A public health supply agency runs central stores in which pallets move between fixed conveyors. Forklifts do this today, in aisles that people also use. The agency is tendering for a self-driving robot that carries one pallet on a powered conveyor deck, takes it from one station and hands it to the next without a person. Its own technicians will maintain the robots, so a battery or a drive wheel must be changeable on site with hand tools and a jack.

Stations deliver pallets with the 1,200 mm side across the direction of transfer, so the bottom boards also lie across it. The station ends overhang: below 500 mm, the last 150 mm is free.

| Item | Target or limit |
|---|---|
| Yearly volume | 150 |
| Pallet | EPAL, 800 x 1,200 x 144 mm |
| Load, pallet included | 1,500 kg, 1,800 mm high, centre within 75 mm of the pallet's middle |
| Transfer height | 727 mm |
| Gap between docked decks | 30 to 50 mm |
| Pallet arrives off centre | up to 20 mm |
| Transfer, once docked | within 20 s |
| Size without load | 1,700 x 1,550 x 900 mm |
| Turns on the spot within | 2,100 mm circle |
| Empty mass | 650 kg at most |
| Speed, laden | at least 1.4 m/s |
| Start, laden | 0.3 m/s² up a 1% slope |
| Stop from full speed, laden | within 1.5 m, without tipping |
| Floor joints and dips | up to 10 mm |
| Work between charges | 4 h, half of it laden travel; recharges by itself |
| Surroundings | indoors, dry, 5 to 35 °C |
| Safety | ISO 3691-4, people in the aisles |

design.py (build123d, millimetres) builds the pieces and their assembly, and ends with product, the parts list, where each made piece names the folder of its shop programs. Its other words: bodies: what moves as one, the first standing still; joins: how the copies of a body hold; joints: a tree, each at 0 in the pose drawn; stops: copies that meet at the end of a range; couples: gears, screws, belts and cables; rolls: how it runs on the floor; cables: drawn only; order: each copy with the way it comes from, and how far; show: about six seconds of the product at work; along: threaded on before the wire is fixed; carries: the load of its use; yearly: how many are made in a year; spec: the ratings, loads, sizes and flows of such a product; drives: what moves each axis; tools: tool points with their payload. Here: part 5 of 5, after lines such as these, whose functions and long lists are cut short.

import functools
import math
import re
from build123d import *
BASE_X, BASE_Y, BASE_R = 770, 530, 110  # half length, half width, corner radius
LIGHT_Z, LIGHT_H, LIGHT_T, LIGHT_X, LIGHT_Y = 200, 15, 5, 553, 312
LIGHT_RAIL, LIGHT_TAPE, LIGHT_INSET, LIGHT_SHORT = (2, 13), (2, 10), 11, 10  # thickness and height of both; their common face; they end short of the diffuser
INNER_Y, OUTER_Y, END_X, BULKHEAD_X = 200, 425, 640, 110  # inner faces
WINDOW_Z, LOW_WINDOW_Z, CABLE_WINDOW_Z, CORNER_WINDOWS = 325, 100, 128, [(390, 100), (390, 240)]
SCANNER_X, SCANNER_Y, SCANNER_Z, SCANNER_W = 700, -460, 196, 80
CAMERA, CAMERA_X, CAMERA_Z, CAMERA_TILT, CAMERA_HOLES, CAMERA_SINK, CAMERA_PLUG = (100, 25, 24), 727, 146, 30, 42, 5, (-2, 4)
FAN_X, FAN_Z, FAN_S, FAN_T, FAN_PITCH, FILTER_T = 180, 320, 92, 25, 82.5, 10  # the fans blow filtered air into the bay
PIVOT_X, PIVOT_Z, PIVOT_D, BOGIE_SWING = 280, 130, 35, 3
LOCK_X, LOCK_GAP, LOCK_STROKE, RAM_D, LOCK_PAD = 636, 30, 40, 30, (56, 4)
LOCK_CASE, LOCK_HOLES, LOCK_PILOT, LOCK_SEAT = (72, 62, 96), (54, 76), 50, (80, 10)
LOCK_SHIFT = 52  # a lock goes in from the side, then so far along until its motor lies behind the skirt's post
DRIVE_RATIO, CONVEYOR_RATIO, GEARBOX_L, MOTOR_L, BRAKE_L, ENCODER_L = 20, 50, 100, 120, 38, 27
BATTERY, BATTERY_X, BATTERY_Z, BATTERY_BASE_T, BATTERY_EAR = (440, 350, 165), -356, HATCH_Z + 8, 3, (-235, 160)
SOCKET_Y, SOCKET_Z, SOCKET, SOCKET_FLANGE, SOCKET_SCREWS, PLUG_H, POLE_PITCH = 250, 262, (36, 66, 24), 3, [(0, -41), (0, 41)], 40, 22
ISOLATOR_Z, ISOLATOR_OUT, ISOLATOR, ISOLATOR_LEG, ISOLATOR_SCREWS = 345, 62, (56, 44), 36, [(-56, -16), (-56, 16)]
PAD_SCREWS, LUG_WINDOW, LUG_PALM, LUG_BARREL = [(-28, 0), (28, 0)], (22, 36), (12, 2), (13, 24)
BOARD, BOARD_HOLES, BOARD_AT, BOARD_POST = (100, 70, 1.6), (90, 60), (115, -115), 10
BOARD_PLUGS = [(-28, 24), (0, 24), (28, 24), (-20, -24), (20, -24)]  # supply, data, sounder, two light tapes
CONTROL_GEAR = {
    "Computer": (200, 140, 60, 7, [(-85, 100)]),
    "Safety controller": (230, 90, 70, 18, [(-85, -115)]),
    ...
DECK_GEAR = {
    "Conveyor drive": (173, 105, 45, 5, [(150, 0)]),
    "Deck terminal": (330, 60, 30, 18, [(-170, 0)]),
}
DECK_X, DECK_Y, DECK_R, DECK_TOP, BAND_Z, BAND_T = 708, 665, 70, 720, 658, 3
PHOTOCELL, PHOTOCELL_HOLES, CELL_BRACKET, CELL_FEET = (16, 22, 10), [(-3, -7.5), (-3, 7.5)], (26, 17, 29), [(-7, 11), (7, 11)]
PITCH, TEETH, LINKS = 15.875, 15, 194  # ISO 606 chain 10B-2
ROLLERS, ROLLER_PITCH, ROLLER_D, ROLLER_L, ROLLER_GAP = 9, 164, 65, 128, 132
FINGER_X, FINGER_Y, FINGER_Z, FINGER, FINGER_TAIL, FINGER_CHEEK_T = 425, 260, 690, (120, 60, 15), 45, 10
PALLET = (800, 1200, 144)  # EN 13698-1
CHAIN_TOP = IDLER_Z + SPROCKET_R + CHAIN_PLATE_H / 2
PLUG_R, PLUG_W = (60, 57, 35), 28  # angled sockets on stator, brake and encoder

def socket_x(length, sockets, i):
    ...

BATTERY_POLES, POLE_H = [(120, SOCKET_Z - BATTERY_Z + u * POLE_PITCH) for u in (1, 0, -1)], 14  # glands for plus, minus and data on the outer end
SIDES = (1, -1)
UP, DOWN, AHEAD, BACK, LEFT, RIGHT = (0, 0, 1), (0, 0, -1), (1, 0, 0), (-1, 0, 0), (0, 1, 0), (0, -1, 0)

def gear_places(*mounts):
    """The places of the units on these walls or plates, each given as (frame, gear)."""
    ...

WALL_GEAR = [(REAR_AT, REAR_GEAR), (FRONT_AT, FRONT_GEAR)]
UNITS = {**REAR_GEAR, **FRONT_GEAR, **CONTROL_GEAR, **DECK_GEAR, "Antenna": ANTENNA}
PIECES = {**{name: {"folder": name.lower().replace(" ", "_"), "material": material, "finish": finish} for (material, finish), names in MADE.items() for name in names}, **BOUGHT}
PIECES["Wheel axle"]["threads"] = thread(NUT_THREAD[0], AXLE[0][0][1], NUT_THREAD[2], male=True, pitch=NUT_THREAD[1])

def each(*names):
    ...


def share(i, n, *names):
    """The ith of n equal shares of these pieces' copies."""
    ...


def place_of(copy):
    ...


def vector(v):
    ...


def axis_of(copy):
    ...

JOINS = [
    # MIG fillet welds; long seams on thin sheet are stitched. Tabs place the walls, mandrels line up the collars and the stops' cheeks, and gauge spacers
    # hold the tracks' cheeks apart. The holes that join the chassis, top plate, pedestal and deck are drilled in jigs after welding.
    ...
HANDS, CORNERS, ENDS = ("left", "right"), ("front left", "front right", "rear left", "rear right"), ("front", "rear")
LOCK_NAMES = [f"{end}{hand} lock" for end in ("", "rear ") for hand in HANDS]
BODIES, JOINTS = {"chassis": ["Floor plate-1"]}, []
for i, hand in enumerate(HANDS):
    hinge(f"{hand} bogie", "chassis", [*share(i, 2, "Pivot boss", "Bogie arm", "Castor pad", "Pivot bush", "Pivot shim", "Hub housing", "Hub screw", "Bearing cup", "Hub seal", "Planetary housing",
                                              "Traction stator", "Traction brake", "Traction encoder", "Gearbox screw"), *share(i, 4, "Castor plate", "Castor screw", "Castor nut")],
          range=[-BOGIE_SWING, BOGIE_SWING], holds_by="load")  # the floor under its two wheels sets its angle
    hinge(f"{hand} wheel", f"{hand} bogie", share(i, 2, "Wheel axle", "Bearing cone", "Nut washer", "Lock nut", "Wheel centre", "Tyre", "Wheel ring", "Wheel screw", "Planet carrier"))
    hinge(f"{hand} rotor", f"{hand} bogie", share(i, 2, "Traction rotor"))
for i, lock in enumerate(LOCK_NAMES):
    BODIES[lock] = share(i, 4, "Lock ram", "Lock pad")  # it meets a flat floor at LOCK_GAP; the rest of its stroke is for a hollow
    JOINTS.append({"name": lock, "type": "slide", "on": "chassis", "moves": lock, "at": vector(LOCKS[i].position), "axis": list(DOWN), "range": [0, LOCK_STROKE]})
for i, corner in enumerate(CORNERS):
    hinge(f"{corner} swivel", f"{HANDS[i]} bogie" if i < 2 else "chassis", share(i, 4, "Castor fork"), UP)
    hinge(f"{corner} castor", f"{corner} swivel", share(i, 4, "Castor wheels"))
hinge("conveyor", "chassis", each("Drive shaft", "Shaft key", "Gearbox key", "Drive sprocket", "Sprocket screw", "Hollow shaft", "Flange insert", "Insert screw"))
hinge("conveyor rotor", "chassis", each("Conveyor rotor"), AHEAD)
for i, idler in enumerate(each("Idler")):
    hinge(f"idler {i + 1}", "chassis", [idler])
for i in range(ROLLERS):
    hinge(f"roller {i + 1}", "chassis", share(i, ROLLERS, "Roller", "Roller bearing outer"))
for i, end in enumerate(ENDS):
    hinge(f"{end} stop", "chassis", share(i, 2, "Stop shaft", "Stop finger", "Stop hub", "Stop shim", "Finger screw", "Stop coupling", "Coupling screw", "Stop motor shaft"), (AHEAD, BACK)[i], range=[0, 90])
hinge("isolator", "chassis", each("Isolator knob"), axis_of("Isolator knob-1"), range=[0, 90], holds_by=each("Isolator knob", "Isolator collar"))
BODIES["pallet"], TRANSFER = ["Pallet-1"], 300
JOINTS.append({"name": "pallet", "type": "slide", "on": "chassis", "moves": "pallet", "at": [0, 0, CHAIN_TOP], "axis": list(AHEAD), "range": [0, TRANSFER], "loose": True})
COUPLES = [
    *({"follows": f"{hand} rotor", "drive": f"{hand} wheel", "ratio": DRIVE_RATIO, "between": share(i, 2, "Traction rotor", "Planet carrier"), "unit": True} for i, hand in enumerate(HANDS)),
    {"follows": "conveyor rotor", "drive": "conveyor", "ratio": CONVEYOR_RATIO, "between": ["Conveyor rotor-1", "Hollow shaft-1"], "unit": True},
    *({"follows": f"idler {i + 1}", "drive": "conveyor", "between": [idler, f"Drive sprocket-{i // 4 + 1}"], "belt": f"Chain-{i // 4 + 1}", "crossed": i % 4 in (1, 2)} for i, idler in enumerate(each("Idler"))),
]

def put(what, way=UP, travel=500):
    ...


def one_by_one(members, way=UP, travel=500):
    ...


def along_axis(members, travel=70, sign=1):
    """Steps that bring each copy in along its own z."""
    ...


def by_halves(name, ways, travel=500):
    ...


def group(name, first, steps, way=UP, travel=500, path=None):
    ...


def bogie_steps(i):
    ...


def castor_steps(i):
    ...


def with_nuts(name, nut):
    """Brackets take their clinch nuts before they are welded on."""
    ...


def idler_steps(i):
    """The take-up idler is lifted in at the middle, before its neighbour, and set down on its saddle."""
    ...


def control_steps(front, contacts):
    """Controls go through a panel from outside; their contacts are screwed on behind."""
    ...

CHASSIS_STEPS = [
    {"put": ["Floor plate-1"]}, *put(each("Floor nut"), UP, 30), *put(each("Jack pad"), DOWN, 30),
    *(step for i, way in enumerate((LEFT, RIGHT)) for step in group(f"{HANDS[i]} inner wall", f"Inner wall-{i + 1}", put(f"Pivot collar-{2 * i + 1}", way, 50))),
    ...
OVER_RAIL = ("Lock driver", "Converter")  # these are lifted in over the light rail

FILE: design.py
BASE_STEPS = [
    *along_axis(each("Bracket screw"), 160), *along_axis(share(0, 2, "Level nut")),
    *({"put": share(i, 4, "Lock case", "Lock ram", "Lock pad"), "path": [[0, 4.5 * SIDES[i % 2], 0], [LOCK_SHIFT * SIDES[i // 2], 0, 0], [0, 150 * SIDES[i % 2], 0]]} for i in range(4)),
    *along_axis(each("Lock screw"), 120),
    *bogie_steps(0), *bogie_steps(1), *castor_steps(2), *castor_steps(3), *by_halves("Wheel hatch", (LEFT, RIGHT), 150), *along_axis(each("Hatch screw")),
    *group("charging contacts", "Charging block-1", [*put(each("Charging pad"), DOWN, 50), *along_axis(each("Pad screw", "Terminal screw")), *along_axis(each("Pad washer", "Cable lug")),
                                                     *along_axis(each("Terminal washer")), *along_axis(each("Pad nut", "Terminal nut"))], DOWN, 100),
    *along_axis(each("Block washer")), *along_axis(each("Block screw")),
    *({"put": each(name), "path": [[55 * s, 0, 0], [0, 0, 10], [150 * s, 0, 0]]} for name, s in zip(OVER_RAIL, SIDES)),
    *along_axis(each(*(name for name in gear_places(*WALL_GEAR) if name not in OVER_RAIL)), 200), *along_axis(each("Wall unit screw")),
    *put(each("Battery socket"), BACK, 200), *along_axis(each("Socket screw")),
    *group("isolator", "Isolator bracket-1", control_steps(each("Isolator collar", "Isolator knob"), each("Isolator")), BACK, 200), *along_axis(each("Isolator screw")),
    *put(each("Fan")), *put(each("Fan filter")), *along_axis(each("Fan screw")), *along_axis(each("Antenna"), 200), *along_axis(each("Antenna screw")),
    *({"put": [camera], "path": [[0, 0, -22], [200 * s, 0, 0]]} for camera, s in zip(share(1, 2, "Camera"), SIDES)), *along_axis(share(1, 2, "Camera screw"), 50),
    *along_axis(share(0, 2, "Camera"), 200), *along_axis(share(0, 2, "Camera screw")),
    *(step for i in range(2) for step in put(share(i, 2, "Slide rail", "Slide carriage"), BACK, 750)), *along_axis(each("Slide screw")),
    *group("battery tray", "Battery tray-1", along_axis(each("Battery nut"), 20), BACK, 700), *along_axis(each("Carriage screw")),
    *put(each("Battery"), BACK, 700), *along_axis(each("Battery screw")), *put(each("Battery plug"), BACK, 200),
    *group("control plate", "Control plate-1", [*put(each(*CONTROL_GEAR), UP, 100), *along_axis(each("Control unit screw")), *along_axis(each("Board standoff")),
                                                *put(each("Light board"), UP, 100), *along_axis(each("Board screw"))], AHEAD, 700), *along_axis(each("Plate screw")),
    *(step for i, end in enumerate(ENDS) for step in group(f"{end} scanner", f"Scanner bracket-{i + 1}", [*put(f"Scanner-{i + 1}", UP, 100), *along_axis(share(i, 2, "Scanner screw"))])),
    *along_axis(share(1, 2, "Level nut")), *put(each("Strap"), DOWN, 50), *along_axis(each("Strap washer")), *along_axis(each("Strap screw")),
]
COVER_STEPS = [
    *by_halves("Sill", (LEFT, RIGHT)), *along_axis(each("Sill screw")), *by_halves("Side skirt", (RIGHT, LEFT)), *by_halves("End skirt", (AHEAD, BACK)),
    *along_axis(each("Side cup", "End cup")), *along_axis(each("Cup screw")),
    *put(each("Light tape")), *put(each("Bonding tape")), *put(each("Light diffuser")),
    *put(each("Top plate")), *put(each("Bay lid")), *along_axis(each("Lid screw")),
    *group("pedestal", "Cross tie-1", [*put(each("Long tie"), BACK), *put("Cross tie-2", BACK), *put(each("Pedestal leg")), *put(each("Pedestal foot"), DOWN),
                                       *with_nuts("Casing bracket", "Casing nut"), *put(each("Pedestal head")), *put(each("Deck dowel"))]),
    *along_axis(each("Foot screw")), *put(each("Casing side")), *put(each("Casing end")), *along_axis(each("Casing screw")),
    # the covers' lips slide in under the top plate, so that each comes off by itself
    *group("front cover", "Front cover-1", [*along_axis(each("Display")), *along_axis(each("Display clamp"), 50, -1), *along_axis(each("Display screw")),
                                            *control_steps(each("Start button", "Blue button", "Key switch"), each("Contact block")[:5]),
                                            *control_steps(["Stop collar-1", "Stop head-1"], ["Contact block-6"])], AHEAD, 550),
    *put(each("Rear cover"), BACK, 550),
    *by_halves("Side cover", (LEFT, RIGHT), 150), *along_axis(each("Cover screw")), *along_axis(each("Top screw")),
]
DECK_FRAME_STEPS = [
    *put(each("Roller cheek")), *put("Cross tube-2", DOWN), *put(each("Roller guard", "Deck lug")), *put(each("Stop cheek", "Motor cheek")), *by_halves("Stop gusset", (AHEAD, BACK), 300), *put("Torque lug-1", AHEAD, 200),
    *(step for i in range(4) for step in group(f"end rail {i + 1}", f"End rail-{i + 1}", [
        *along_axis(share(i, 4, "Face nut"), 50), {"put": share(i, 4, "Apron nut"), "path": [[0, 0, 5], [-50 * SIDES[i // 2], 0, 0]]}])),
    *(step for i, hand in enumerate(HANDS) for step in group(f"{hand} chain track", f"Chain cheek-{i + 1}", [
        *put(share(i, 2, "Chain bar", "Jack bar"), (LEFT, RIGHT)[i], 100), *put([f"Nose guard-{k}" for k in ((1, 4), (2, 3))[i]], (LEFT, RIGHT)[i], 100),
        *put(f"Outer cheek-{i + 1}", (LEFT, RIGHT)[i], 100), *put(share(i, 2, "Bearing pad", "Cover ledge"), (RIGHT, LEFT)[i], 100)])),
    *put(each("Side rib")), *put(each("Side top")), *by_halves("Side band", (LEFT, RIGHT)),
]
DECK_STEPS = [
    *DECK_FRAME_STEPS, *one_by_one(each("Wear strip")), *along_axis(each("Strip screw")), *along_axis(each("Jack screw")), *along_axis(each("Jack nut")),
    *(step for i, hand in enumerate(HANDS) for step in group(f"{hand} saddle", f"Saddle block-{i + 1}", put(share(i, 2, "Saddle plate"), UP, 100), path=[[0, 0, 5], [-60, 0, 0], [0, 0, -250]])),
    *(step for i in range(8) for step in idler_steps(i)), *along_axis(each("Idler bolt"), 120), *along_axis(each("Idler nut"), 30),
    *group("drive shaft", "Drive shaft-1", [*put(each("Gearbox key"), UP, 50), *put(each("Bevel housing", "Hollow shaft", "Conveyor stator", "Conveyor rotor", "Conveyor brake", "Conveyor encoder"), LEFT),
                                            *put(each("Torque arm"), RIGHT, 900), *along_axis(each("Arm screw")),
                                            *(step for i, way in enumerate((LEFT, RIGHT)) for step in put(share(i, 2, "Flange housing", "Flange insert"), way, 200)), *along_axis(each("Insert screw"), 20),
                                            *put(each("Shaft key"), UP, 50), *by_halves("Drive sprocket", (LEFT, RIGHT), 150), *along_axis(each("Sprocket screw"))], DOWN, 300),
    *along_axis(each("Lug screw")), *along_axis(each("Flange washer"), 20), *along_axis(each("Flange screw")), *({"put": [chain], "in_place": "opened"} for chain in each("Chain")),
    *put(each("Chain guard"), DOWN, 200), *along_axis(each("Guard screw")),
    *(step for i in range(ROLLERS) for step in group(f"roller {i + 1}", f"Roller-{i + 1}", [
        *put(f"Roller axle-{i + 1}", LEFT, 150),
        *(step for k, way in enumerate((LEFT, RIGHT)) for step in put(share(2 * i + k, 2 * ROLLERS, "Roller bearing outer", "Roller bearing inner"), way, 50)),
        *along_axis(share(i, ROLLERS, "Roller spacer"), 20)], UP, 150)),
    *put(each("Roller shim"), UP, 150), *along_axis(each("Axle screw")),
    *(step for i, way in enumerate((RIGHT, LEFT)) for step in group(f"guide rail {i + 1}", f"Guide rail-{i + 1}", put(share(i, 2, "Rail cap"), way, 50))),
    *(step for i, way in enumerate((RIGHT, LEFT)) for step in group(f"guide bar {i + 1}", f"Guide bar-{i + 1}", [
        *put(share(i, 2, "Guide sleeve", "Photocell bracket"), UP, 50), *along_axis(share(i, 2, "Cell bracket screw")), *along_axis(share(i, 2, "Photocell")),
        *along_axis(share(i, 2, "Photocell screw"))], way, 100)),
    *along_axis(each("Guide bolt")), *({"put": share(i, 2, name), "path": [[0, 0, 14], [0, -100 * s, 0]]} for name in ("Guide washer", "Guide nut") for i, s in enumerate(SIDES)),
    *by_halves("Rail post", (RIGHT, LEFT), 100), *along_axis(each("Rail screw")), *along_axis(each("Lead grommet"), 30),
    *(step for k in range(2, 6) for step in control_steps([f"Stop collar-{k}", f"Stop head-{k}"], [f"Contact block-{k + 5}"])),
    *(step for i, hand in enumerate(HANDS) for step in group(f"{hand} apron", f"Side apron-{i + 1}", put(share(i, 2, "Apron tab"), DOWN, 100), DOWN, 250)), *along_axis(each("Tab washer"), 20), *along_axis(each("Tab screw")),
    *put(each("End apron"), DOWN, 200), *along_axis(each("Apron screw")),
]
TOP_STEPS = [
    *along_axis(each("Deck screw"), 250),
    *group("deck tray", "Deck tray-1", [*along_axis(each("Tray nut"), 20), *put(each(*DECK_GEAR), UP, 100), *along_axis(each("Deck unit screw"))]),
    *put(each("Tray washer"), UP, 150), *along_axis(each("Tray screw")),
    *({"put": [bush], "path": [vector(Vector(axis_of(bush)) * (FINGER_CHEEK_T + 1)), [0, 0, 100]]} for bush in each("Stop bush")), *along_axis(each("Stop pin"), 50),
    *(step for i, way in enumerate((BACK, AHEAD)) for step in group(f"{ENDS[i]} finger", f"Stop finger-{i + 1}", put(f"Stop hub-{i + 1}", way, 50), UP, 150)),
    *put(each("Stop shim"), UP, 150), *along_axis(each("Stop shaft"), 90), *along_axis(each("Stop coupling"), 50, -1), *along_axis(each("Motor standoff")),
    *(step for i, way in enumerate((BACK, AHEAD)) for step in group(f"{ENDS[i]} stop motor", f"Motor plate-{i + 1}", [
        *put(share(i, 2, "Stop motor", "Stop motor shaft"), way, 60), *along_axis(share(i, 2, "Stop motor screw"))], way, 60)),
    *along_axis(each("Motor plate screw")), *along_axis(each("Finger screw", "Coupling screw")), *along_axis(each("Finger sensor"), 50), *along_axis(each("Sensor nut"), 50),
    *put(each("Deck cover")), *along_axis(each("Face screw", "Ledge screw")), *put(each("Pallet")),
]

# ---- cables
# Their plugs, ring lugs, ties and edge strips, and the spare length at the two end covers, are left out

PLUS, MINUS, CHARGE_PLUS, CHARGE_MINUS = (9, "red rubber"), (9, "black rubber"), (7, "red rubber"), (7, "black rubber")  # 25 and 16 mm2
FEED, MOTOR, RAIL, SUPPLY = (9, "black rubber"), (9, "orange rubber"), (7, "grey rubber"), (6, "grey rubber")  # 2 x 6, 4 x 4, 2 x 2.5 and 2 x 1.5 mm2
SAFE, DATA, LEAD, LINK = (6, "yellow rubber"), (6, "green rubber"), (4, "black rubber"), (3, "blue rubber")  # 8 x 0.25 mm2, 4 pairs, 4 x 0.25 and 4 x 0.14 mm2
BEND = 3.5  # radius in diameters


def end(copy, point, way=UP):
    """Where a cable leaves a copy, and its direction there."""
    place = place_of(copy)
    start = (place * Pos(*point)).position
    return start, (place * Pos(Vector(point) + Vector(way))).position - start


def socket(copy, number):
    length, _, high, sockets = UNITS[copy.rsplit("-", 1)[0]][:4]
    return end(copy, (socket_x(length, sockets, number - 1), 0, high + 8))


def pole(number):
    return end("Battery-1", (-BATTERY[0] / 2 - POLE_H, *BATTERY_POLES[number - 1]), BACK)


def plug_pole(number):
    return end("Battery plug-1", (SOCKET[0] / 2, (2 - number) * POLE_PITCH, PLUG_H - 12), AHEAD)


def socket_pole(number, u=0):
    return end("Battery socket-1", (u, (2 - number) * POLE_PITCH, -SOCKET[2]), DOWN)


def isolator_pole(u):
    return end("Isolator-1", (u, 4, -ISOLATOR[1]), DOWN)


def lock_plug(number, z):
    return end(f"Lock case-{number}", (LOCK_CASE[0] / 2, 0, z), AHEAD)


def camera_plug(number):
    return end(f"Camera-{number}", (CAMERA[0] / 2, *CAMERA_PLUG), AHEAD)


def tape_end(number):
    return end(f"Light tape-{number}", (LIGHT_X - LIGHT_SHORT, LIGHT_INSET - LIGHT_TAPE[0] / 2 - BASE_Y, LIGHT_TAPE[1] / 2), AHEAD)


def cell_lead(number):
    return end(f"Photocell-{number}", (-PHOTOCELL[0] / 2, 0, PHOTOCELL[2] / 2), BACK)


def plug(number):
    return end("Light board-1", (*BOARD_PLUGS[number - 1], BOARD[2]))


def contact(number, u=0, v=0):
    return end(f"Contact block-{number}", (u, v, -36), DOWN)


def lug(number):
    return end(f"Cable lug-{number}", (LUG_BARREL[0], 0, LUG_BARREL[1]))


def scanner_plug(number, x):
    return end(f"Scanner-{number}", (x, -SCANNER_W / 2, 24), RIGHT)


def motor_plug(motor, part, number=1, side=1):
    k = ("stator", "brake", "encoder").index(part)
    return end(f"{motor} {part}-{number}", (PLUG_R[k] + 3, side * PLUG_W / 2, -(MOTOR_L, BRAKE_L, ENCODER_L)[k] / 2), (0, side, 0))


def cable(kind, start, finish, run="", more=()):
    """run: straight moves between the two plugs. "z170 y" rises to z = 170, then goes across until it is level with the far end; "y90z140" runs aslant."""
    (d, colour), (p, p_way), (q, q_way) = kind, start, finish
    last = q + q_way * (BEND + 0.5) * d
    corners = [p, p + p_way * (BEND + 0.5) * d]
    for move in run.split():
        to = dict(re.findall(r"([xyz])(-?\d*)", move))
        corners.append(Vector(*[float(to[axis] or there) if axis in to else here for axis, here, there in zip("xyz", corners[-1], last)]))
    corners += [last, q]
    corners = [b for a, b in zip([None, *corners], corners) if a is None or (b - a).length > 0.01]
    corners = [p, *(b for a, b, c in zip(corners, corners[1:], corners[2:]) if (b - a).normalized().cross((c - b).normalized()).length > 0.01), q]
    points = [(p, p_way)]
    for a, b, c in zip(corners, corners[1:], corners[2:]):
        u, v = (b - a).normalized(), (c - b).normalized()
        short = BEND * d * math.tan(math.radians(u.get_angle(v)) / 2)
        points += [(b - u * short, u), (b + v * short, v)]
    return {"d": d, "finish": colour, "through": [*(["chassis", vector(point), vector(way)] for point, way in (*points, (q, -q_way))), *more]}


def bogie_cable(kind, start, part, number, run=""):
    """Its last stretch hangs free in an S, from the bulkhead's window to the rocking motor."""
    point, way = motor_plug("Traction", part, number, SIDES[number - 1])
    window = Vector(BULKHEAD_X + 10, point.Y + SIDES[number - 1] * (-30 if part == "stator" else 30), point.Z)
    return cable(kind, start, (window, way), run, [[f"{HANDS[number - 1]} bogie", vector(point), vector(-way)]])


def speed_cable(start, number, run=""):
    """An encoder's second cable; its last stretch hangs in a bow from the bulkhead's upper window."""
    point, way = end(f"Traction encoder-{number}", (PLUG_R[2] + 9, 0, -ENCODER_L / 2), AHEAD)
    return cable(SAFE, start, (Vector(BULKHEAD_X - 20, point.Y, WINDOW_Z), Vector(AHEAD)), run, [[f"{HANDS[number - 1]} bogie", vector(point), vector(-way)]])


# 48 V rail, 110 A peak: battery, its plug, isolator, 150 A main fuse, contactors 2 and 1 in series, distributor, then 60 A to each of the three servo drives.
# Charging, 48 V 40 A: pads, contactor 3 (closed by the computer, so that the pads are dead off the dock), 63 A charge fuse. The service socket takes a hand
# charger through the second 63 A fuse. Both join at the battery's socket, ahead of the isolator: locked off, it leaves every load dead, on the dock too.
# With a flat battery and the isolator on, the hand charger feeds the 24 V rail, so that the key can lift the brakes and the locks.
# 24 V rail, 20 A, from the converter behind the 15 A main fuse: computer, safety controller, Ethernet switch, light board, fans and the deck terminal's inputs, each on
# a fuse of the terminal block. Scanners, cameras, wireless client, display and inertial sensor take their 24 V through their signal cables.
# 24 V motor rail, 10 A, from the motor converter behind contactors 1 and 2: the deck terminal's bridges for both stop motors (2.5 A stalled), and the lock driver
# for the four floor locks (limited to 1.25 A, which is 1 kN). Their worms hold without power; during a transfer the driver follows the tyres as they rise.
# Each lock has a motor cable, and a second cable from its end switch straight to the safety controller, on two channels: no travel unless all four are up.
# Each servo drive feeds its motor and brake and reads its encoder. Its control cable carries 24 V, CAN and two channels of safe torque off.
# Both traction encoders also reach the safety controller, which watches the speed and picks the scanners' fields by it.
# The five stop buttons and both scanners reach the safety controller on two channels. It orders a safe stop 1: the drives brake at 1.2 m/s2, and after 1.5 s
# at most it removes torque, which drops the brakes, and opens contactors 1 and 2. With the robot at rest that is at once, and all nine motors are dead.
# The computer reads battery and inertial sensor and, through the switch, both scanners' distance data, the four cameras and the wireless client.
CABLES = [
    cable(PLUS, pole(1), plug_pole(1), "x"),
    cable(MINUS, pole(2), plug_pole(2), "x"),
    cable(LEAD, pole(3), plug_pole(3), "x"),
    cable(PLUS, socket_pole(1, -9), isolator_pole(-14), "x-580 yz"),
    cable(PLUS, isolator_pole(14), socket("Main fuse-1", 1), "x-565 y375 x-630 z80 x z145 y"),
    cable(PLUS, socket("Main fuse-1", 3), socket("Contactor-2", 1), "x"),
    cable(PLUS, socket("Contactor-2", 3), socket("Contactor-1", 1)),
    cable(PLUS, socket("Contactor-1", 3), socket("Distributor-1", 1), "y"),
    cable(MINUS, socket_pole(2), socket("Distributor-1", 3), "x-370 z135 y x"),
    cable(CHARGE_PLUS, lug(1), socket("Contactor-3", 3), "z125 y-5 x y"),
    cable(CHARGE_PLUS, socket("Contactor-3", 1), socket("Charge fuse-1", 2), "y90 z120 x470 y-5 x-755 y z"),
    cable(CHARGE_MINUS, lug(2), socket("Distributor-1", 7), "z180 x-635 z120 y x"),
    cable(CHARGE_PLUS, socket("Service socket-1", 3), socket("Charge fuse-1", 3), "y-85 z130 y-15 x-360 y-135 x y"),
    cable(CHARGE_MINUS, socket("Service socket-1", 1), socket("Distributor-1", 8), "z120 y-15 x-735 y z"),
    cable(CHARGE_PLUS, socket("Charge fuse-1", 1), socket_pole(1, 9), "x-735 z130 y-25 x-430 z80 y z"),
    cable(SUPPLY, socket("Main fuse-1", 2), socket("Converter-1", 3), "z125 y385 x-625 z250 x-670 z205 x y"),
    cable(SUPPLY, socket("Distributor-1", 9), socket("Converter-1", 2), "x-725 z125 y-395 x-625 z315 x-670 y x"),
    cable(FEED, socket("Distributor-1", 4), socket("Traction drive-1", 4), "z140 x-560 x-160y10z185 x160 x560y105z120 x748 yz"),
    cable(FEED, socket("Distributor-1", 5), socket("Traction drive-2", 4), "z140 x-560 x-160y-10z185 x160 x560y-105z120 x yz"),
    cable(FEED, socket("Distributor-1", 6), socket("Conveyor drive-1", 1), "z140 x-295 y-215 z x"),
    cable(SUPPLY, socket("Distributor-1", 2), socket("Motor converter-1", 3), "x-760 y0 z125 x-100 z285 y435 z230 x y"),
    cable(SUPPLY, socket("Motor converter-1", 1), socket("Lock driver-1", 1), "yz"),
    cable(SUPPLY, socket("Motor converter-1", 2), socket("Deck terminal-1", 18), "x720 z215 y-240 z280 x235 z x"),
    cable(SUPPLY, socket("Lock driver-1", 3), lock_plug(1, -10), "x720 y450 x635 z280 y405 z x"),
    cable(SUPPLY, socket("Lock driver-1", 4), lock_plug(2, -10), "x710 z290 y230 z215 y-400 x625 z x"),
    cable(SUPPLY, socket("Lock driver-1", 5), lock_plug(3, -10), "z290 x650 y445 x-635 y400 z x"),
    cable(SUPPLY, socket("Lock driver-1", 6), lock_plug(4, -10), "z310 x650 y435 x-105 y-150 z130 x z"),
    cable(SAFE, lock_plug(1, 10), socket("Safety controller-1", 9), "y375 x630 z x475 y135 x"),
    cable(SAFE, lock_plug(2, 10), socket("Safety controller-1", 10), "y-375 x630 z340 x360 y-160 x y"),
    cable(SAFE, lock_plug(3, 10), socket("Safety controller-1", 4), "y385 x-615 z320 x-95 y-60 x z365 y"),
    cable(SAFE, lock_plug(4, 10), socket("Safety controller-1", 5), "y-375 x-630 z x-95 y-70 x"),
    bogie_cable(MOTOR, socket("Traction drive-1", 1), "stator", 1, "y100z142 x400 x200yz"),
    bogie_cable(LEAD, socket("Traction drive-1", 2), "brake", 1, "z130 y65 x y"),
    bogie_cable(DATA, socket("Traction drive-1", 3), "encoder", 1, "x750 z50 y z"),
    bogie_cable(MOTOR, socket("Traction drive-2", 1), "stator", 2, "y-105z142 x400 x200yz"),
    bogie_cable(LEAD, socket("Traction drive-2", 2), "brake", 2, "x720 z130 y x540 z"),
    bogie_cable(DATA, socket("Traction drive-2", 3), "encoder", 2, "x730 z50 y z"),
    speed_cable(socket("Safety controller-1", 2), 1, "z370 y z"),
    speed_cable(socket("Safety controller-1", 1), 2, "z370 y z"),
    cable(MOTOR, socket("Conveyor drive-1", 3), motor_plug("Conveyor", "stator", side=-1), "z710 x55 z635 y80 z705 y200 x z"),
    cable(LEAD, socket("Conveyor drive-1", 4), motor_plug("Conveyor", "brake", side=-1), "y-75 z640 x y220 z"),
    cable(DATA, socket("Conveyor drive-1", 5), motor_plug("Conveyor", "encoder", side=-1), "z695 y-80 z650 y210 x290 z x"),
    cable(RAIL, socket("Converter-1", 1), socket("Terminal block-1", 8), "y-205 x-650 z360 y-420 x-60 y x"),
    cable(SUPPLY, socket("Terminal block-1", 1), socket("Safety controller-1", 18), "z330 xy"),
    cable(SUPPLY, socket("Terminal block-1", 2), socket("Computer-1", 7), "z320 xy"),
    cable(LEAD, socket("Terminal block-1", 7), socket("Ethernet switch-1", 10), "z305 xy"),
    cable(SUPPLY, socket("Terminal block-1", 6), plug(1), "z295 xy"),
    cable(LEAD, socket("Terminal block-1", 3), end("Fan-1", (FAN_S / 2, 30, FAN_T / 2), AHEAD), "y55 x395 y"),
    cable(LEAD, socket("Terminal block-1", 4), end("Fan-2", (FAN_S / 2, 30, FAN_T / 2), AHEAD), "z y"),
    cable(SUPPLY, socket("Terminal block-1", 5), socket("Deck terminal-1", 15), "z350 x y-220 z"),
    cable(SAFE, socket("Safety controller-1", 11), socket("Traction drive-1", 5), "z360 x615 y115 z140 x y"),
    cable(SAFE, socket("Safety controller-1", 12), socket("Traction drive-2", 5), "z340 y-70 x630 z140 x730 z y"),
    cable(LEAD, socket("Safety controller-1", 8), socket("Contactor-1", 2), "y x-55 z125 x"),
    cable(LEAD, socket("Safety controller-1", 7), socket("Contactor-2", 2), "y40 x-60 z125 x y"),
    cable(SAFE, socket("Safety controller-1", 13), socket("Lock driver-1", 2), "z340 x615 z x720 y"),
    cable(SAFE, socket("Safety controller-1", 16), scanner_plug(1, -30), "y-435 z y"),
    cable(SAFE, socket("Safety controller-1", 3), scanner_plug(2, -30), "z350 y-25 z290 x-105 y435 x-590 z y"),
    cable(SAFE, socket("Safety controller-1", 6), socket("Deck terminal-1", 14), "z340 y-70 x y-215 z"),
    cable(SAFE, socket("Safety controller-1", 15), contact(6), "y-40 z265 x630 z y"),
    cable(SAFE, socket("Safety controller-1", 14), contact(5, 8), "y-55 z265 x635 y z"),
    cable(LINK, contact(5, -8), contact(4, 0, -8)),
    cable(LINK, contact(4, -8, 8), contact(1, -8, 8)),
    cable(LINK, contact(5, 0, 8), contact(2, 8, -8)),
    cable(LINK, contact(2, -8, 8), contact(3, 0, 8)),
    cable(DATA, socket("Safety controller-1", 17), socket("Ethernet switch-1", 2), "x y"),
    cable(DATA, socket("Computer-1", 5), socket("Ethernet switch-1", 3), "z330 xy"),
    cable(DATA, socket("Ethernet switch-1", 4), socket("Wireless client-1", 1), "z300 xy"),
    cable(DATA, socket("Ethernet switch-1", 7), scanner_plug(1, -14), "y-165 x365 y-450 z y"),
    cable(DATA, socket("Ethernet switch-1", 1), scanner_plug(2, -14), "y440 z y"),
    cable(DATA, socket("Ethernet switch-1", 8), camera_plug(1), "z305 x625 y55 z140 x z95 y100 z"),
    cable(DATA, socket("Ethernet switch-1", 5), camera_plug(2), "z345 y-5 x-80 z300 y-390 x-615 z95 x z"),
    cable(DATA, socket("Ethernet switch-1", 9), camera_plug(3), "y-5 x650 z y"),
    cable(DATA, socket("Ethernet switch-1", 6), camera_plug(4), "y440 x-655 y395 z x"),
    cable(LEAD, socket("Wireless client-1", 3), socket("Antenna-1", 1), "z y195 x"),
    cable(LEAD, socket("Wireless client-1", 2), socket("Antenna-2", 1), "z300 x-95 y-385 z x"),
    cable(LEAD, socket("Computer-1", 1), socket_pole(3), "z360 x-105 y210 x z"),
    cable(LEAD, socket("Computer-1", 2), socket("Inertial sensor-1", 1), "z315 xy"),
    cable(LEAD, socket("Computer-1", 3), socket("Contactor-3", 2), "z335 x620 y z115 x"),
    cable(LEAD, socket("Computer-1", 4), plug(2), "z315 xy"),
    cable(DATA, socket("Computer-1", 6), end("Display-1", (0, 26, -28), DOWN), "z320 x z275 y"),
    cable(LEAD, plug(3), socket("Sounder-1", 1), "z285 xy"),
    cable(LEAD, plug(4), tape_end(1), "z290 y-440 x z"),
    cable(LEAD, plug(5), tape_end(2), "z295 x435 y435 x-110 z x"),
    cable(SAFE, socket("Deck terminal-1", 17), socket("Conveyor drive-1", 2), "z680 y-80 x y"),
    cable(SAFE, contact(7), socket("Deck terminal-1", 16), "y505 z595 x495 y-90 z665 x y"),
    cable(SAFE, contact(8), socket("Deck terminal-1", 5), "y510 x-470 z590 y-80 z665 x y"),
    cable(SAFE, contact(9), socket("Deck terminal-1", 1), "y-510 z590 y-435 z665 x y"),
    cable(SAFE, contact(10), socket("Deck terminal-1", 13), "y-510 z590 y-435 z665 x y"),
    cable(LEAD, cell_lead(1), socket("Deck terminal-1", 12), "x570 z590 y495 x505 y80 z625 x z660 y"),
    cable(LEAD, cell_lead(2), socket("Deck terminal-1", 6), "x-470 z580 y-90 z x"),
    cable(LEAD, cell_lead(3), socket("Deck terminal-1", 2), "x-570 z590 x-465 y-440 z660 x y"),
    cable(LEAD, cell_lead(4), socket("Deck terminal-1", 11), "x470 z595 y-435 z x"),
    cable(LEAD, end("Stop motor-1", (-92, 0, -16.5), BACK), socket("Deck terminal-1", 10), "y75 z625 x50 y-75 x z660 y"),
    cable(LEAD, end("Stop motor-2", (-92, 0, -16.5), BACK), socket("Deck terminal-1", 7), "y x"),
    cable(LEAD, end("Finger sensor-1", (0, 0, 40)), socket("Deck terminal-1", 9), "z710 y75 x-210 z y"),
    cable(LEAD, end("Finger sensor-2", (0, 0, 40)), socket("Deck terminal-1", 8), "y75 x z"),
    cable(LEAD, end("Finger sensor-3", (0, 0, 40)), socket("Deck terminal-1", 3), "x-505 y-200 z625 x z660 y"),
    cable(LEAD, end("Finger sensor-4", (0, 0, 40)), socket("Deck terminal-1", 4), "z710 y-180 x z660 y"),
]

product = {
    "name": "Pallet-carrying mobile robot with chain conveyor deck",
    "yearly": 150,
    "pieces": PIECES,
    "bodies": BODIES,
    "joins": JOINS,
    "joints": JOINTS,
    "stops": [*({"joint": f"{hand} bogie", "at": u * BOGIE_SWING, "between": [f"Bogie arm-{i + 1}", f"Bogie buffer-{2 * i + 1 + (u > 0)}"]} for i, hand in enumerate(HANDS) for u in SIDES),
              *({"joint": f"{end} stop", "at": angle, "between": share(i, 2, "Stop finger", "Stop pin")} for i, end in enumerate(ENDS) for angle in (0, 90)),
              *({"joint": lock, "at": way, "between": share(i, 4, "Lock ram", "Lock case")} for i, lock in enumerate(LOCK_NAMES) for way in (0, LOCK_STROKE))],
    "couples": COUPLES,
    "rolls": {"along": list(AHEAD), "wheels": [*([f"{hand} wheel", f"Tyre-{i + 1}"] for i, hand in enumerate(HANDS)), *([f"{corner} castor", f"Castor wheels-{i + 1}"] for i, corner in enumerate(CORNERS))]},
    # 3.2 N m motors: the wheels need 60 N m each for 2,100 kg at 0.3 m/s2 on a 1% slope and 126 N m in a stop, the chains 100 N m to start a full pallet
    "drives": [*({"joint": f"{hand} wheel", "by": share(i, 2, "Traction stator", "Traction rotor"), "rated": 60, "peak": 150, "speed": 900, "brake": True} for i, hand in enumerate(HANDS)),
               {"joint": "conveyor", "by": each("Conveyor stator", "Conveyor rotor"), "rated": 140, "peak": 320, "speed": 360, "brake": True},
               *({"joint": f"{end} stop", "by": share(i, 2, "Stop motor", "Stop motor shaft"), "rated": 3.5, "peak": 7, "speed": 60} for i, end in enumerate(ENDS)),
               *({"joint": lock, "by": share(i, 4, "Lock case", "Lock ram"), "rated": 1000, "peak": 1500, "speed": 10} for i, lock in enumerate(LOCK_NAMES))],
    # the pallet stands on the chains, which pass its weight to the wear strips
    "tools": [{"on": "Wear strip-1", "at": [0, 0, CHAIN_TOP], "payload_kg": 1500}],
    "carries": [{"on": [*each("Wear strip"), "Roller-3", "Roller-5", "Roller-7"], "newtons": 14700}],
    "cables": CABLES,
    "order": [*CHASSIS_STEPS, *BASE_STEPS, *COVER_STEPS, *group("deck", "Cross tube-1", DECK_STEPS), *TOP_STEPS],
    "show": [{"move": {"front stop": 90, "rear stop": 90}, "seconds": 1}, {"light": True, "move": {"roll": 1200}, "seconds": 2},
             {"move": {"front stop": 0, "rear stop": 0, **dict.fromkeys(LOCK_NAMES, LOCK_GAP)}, "seconds": 3},
             {"move": {"conveyor": 360 * TRANSFER / (PITCH * TEETH), "pallet": TRANSFER, **{f"roller {k}": math.degrees(2 * TRANSFER / ROLLER_D) for k in range(3, ROLLERS + 1)}}, "seconds": 2, "steady": True}],
    "spec": {"size": [2 * BASE_X, 2 * (DECK_Y + 39), CHAIN_TOP + PALLET[2]], "grams": 525000, "volts": 48, "watts": 3400,
             "loads": [{"on": "Stop finger-1", "newtons": 6000, "way": list(AHEAD), "at": [FINGER_X, FINGER_Y + 48, FINGER_Z]}]},
}
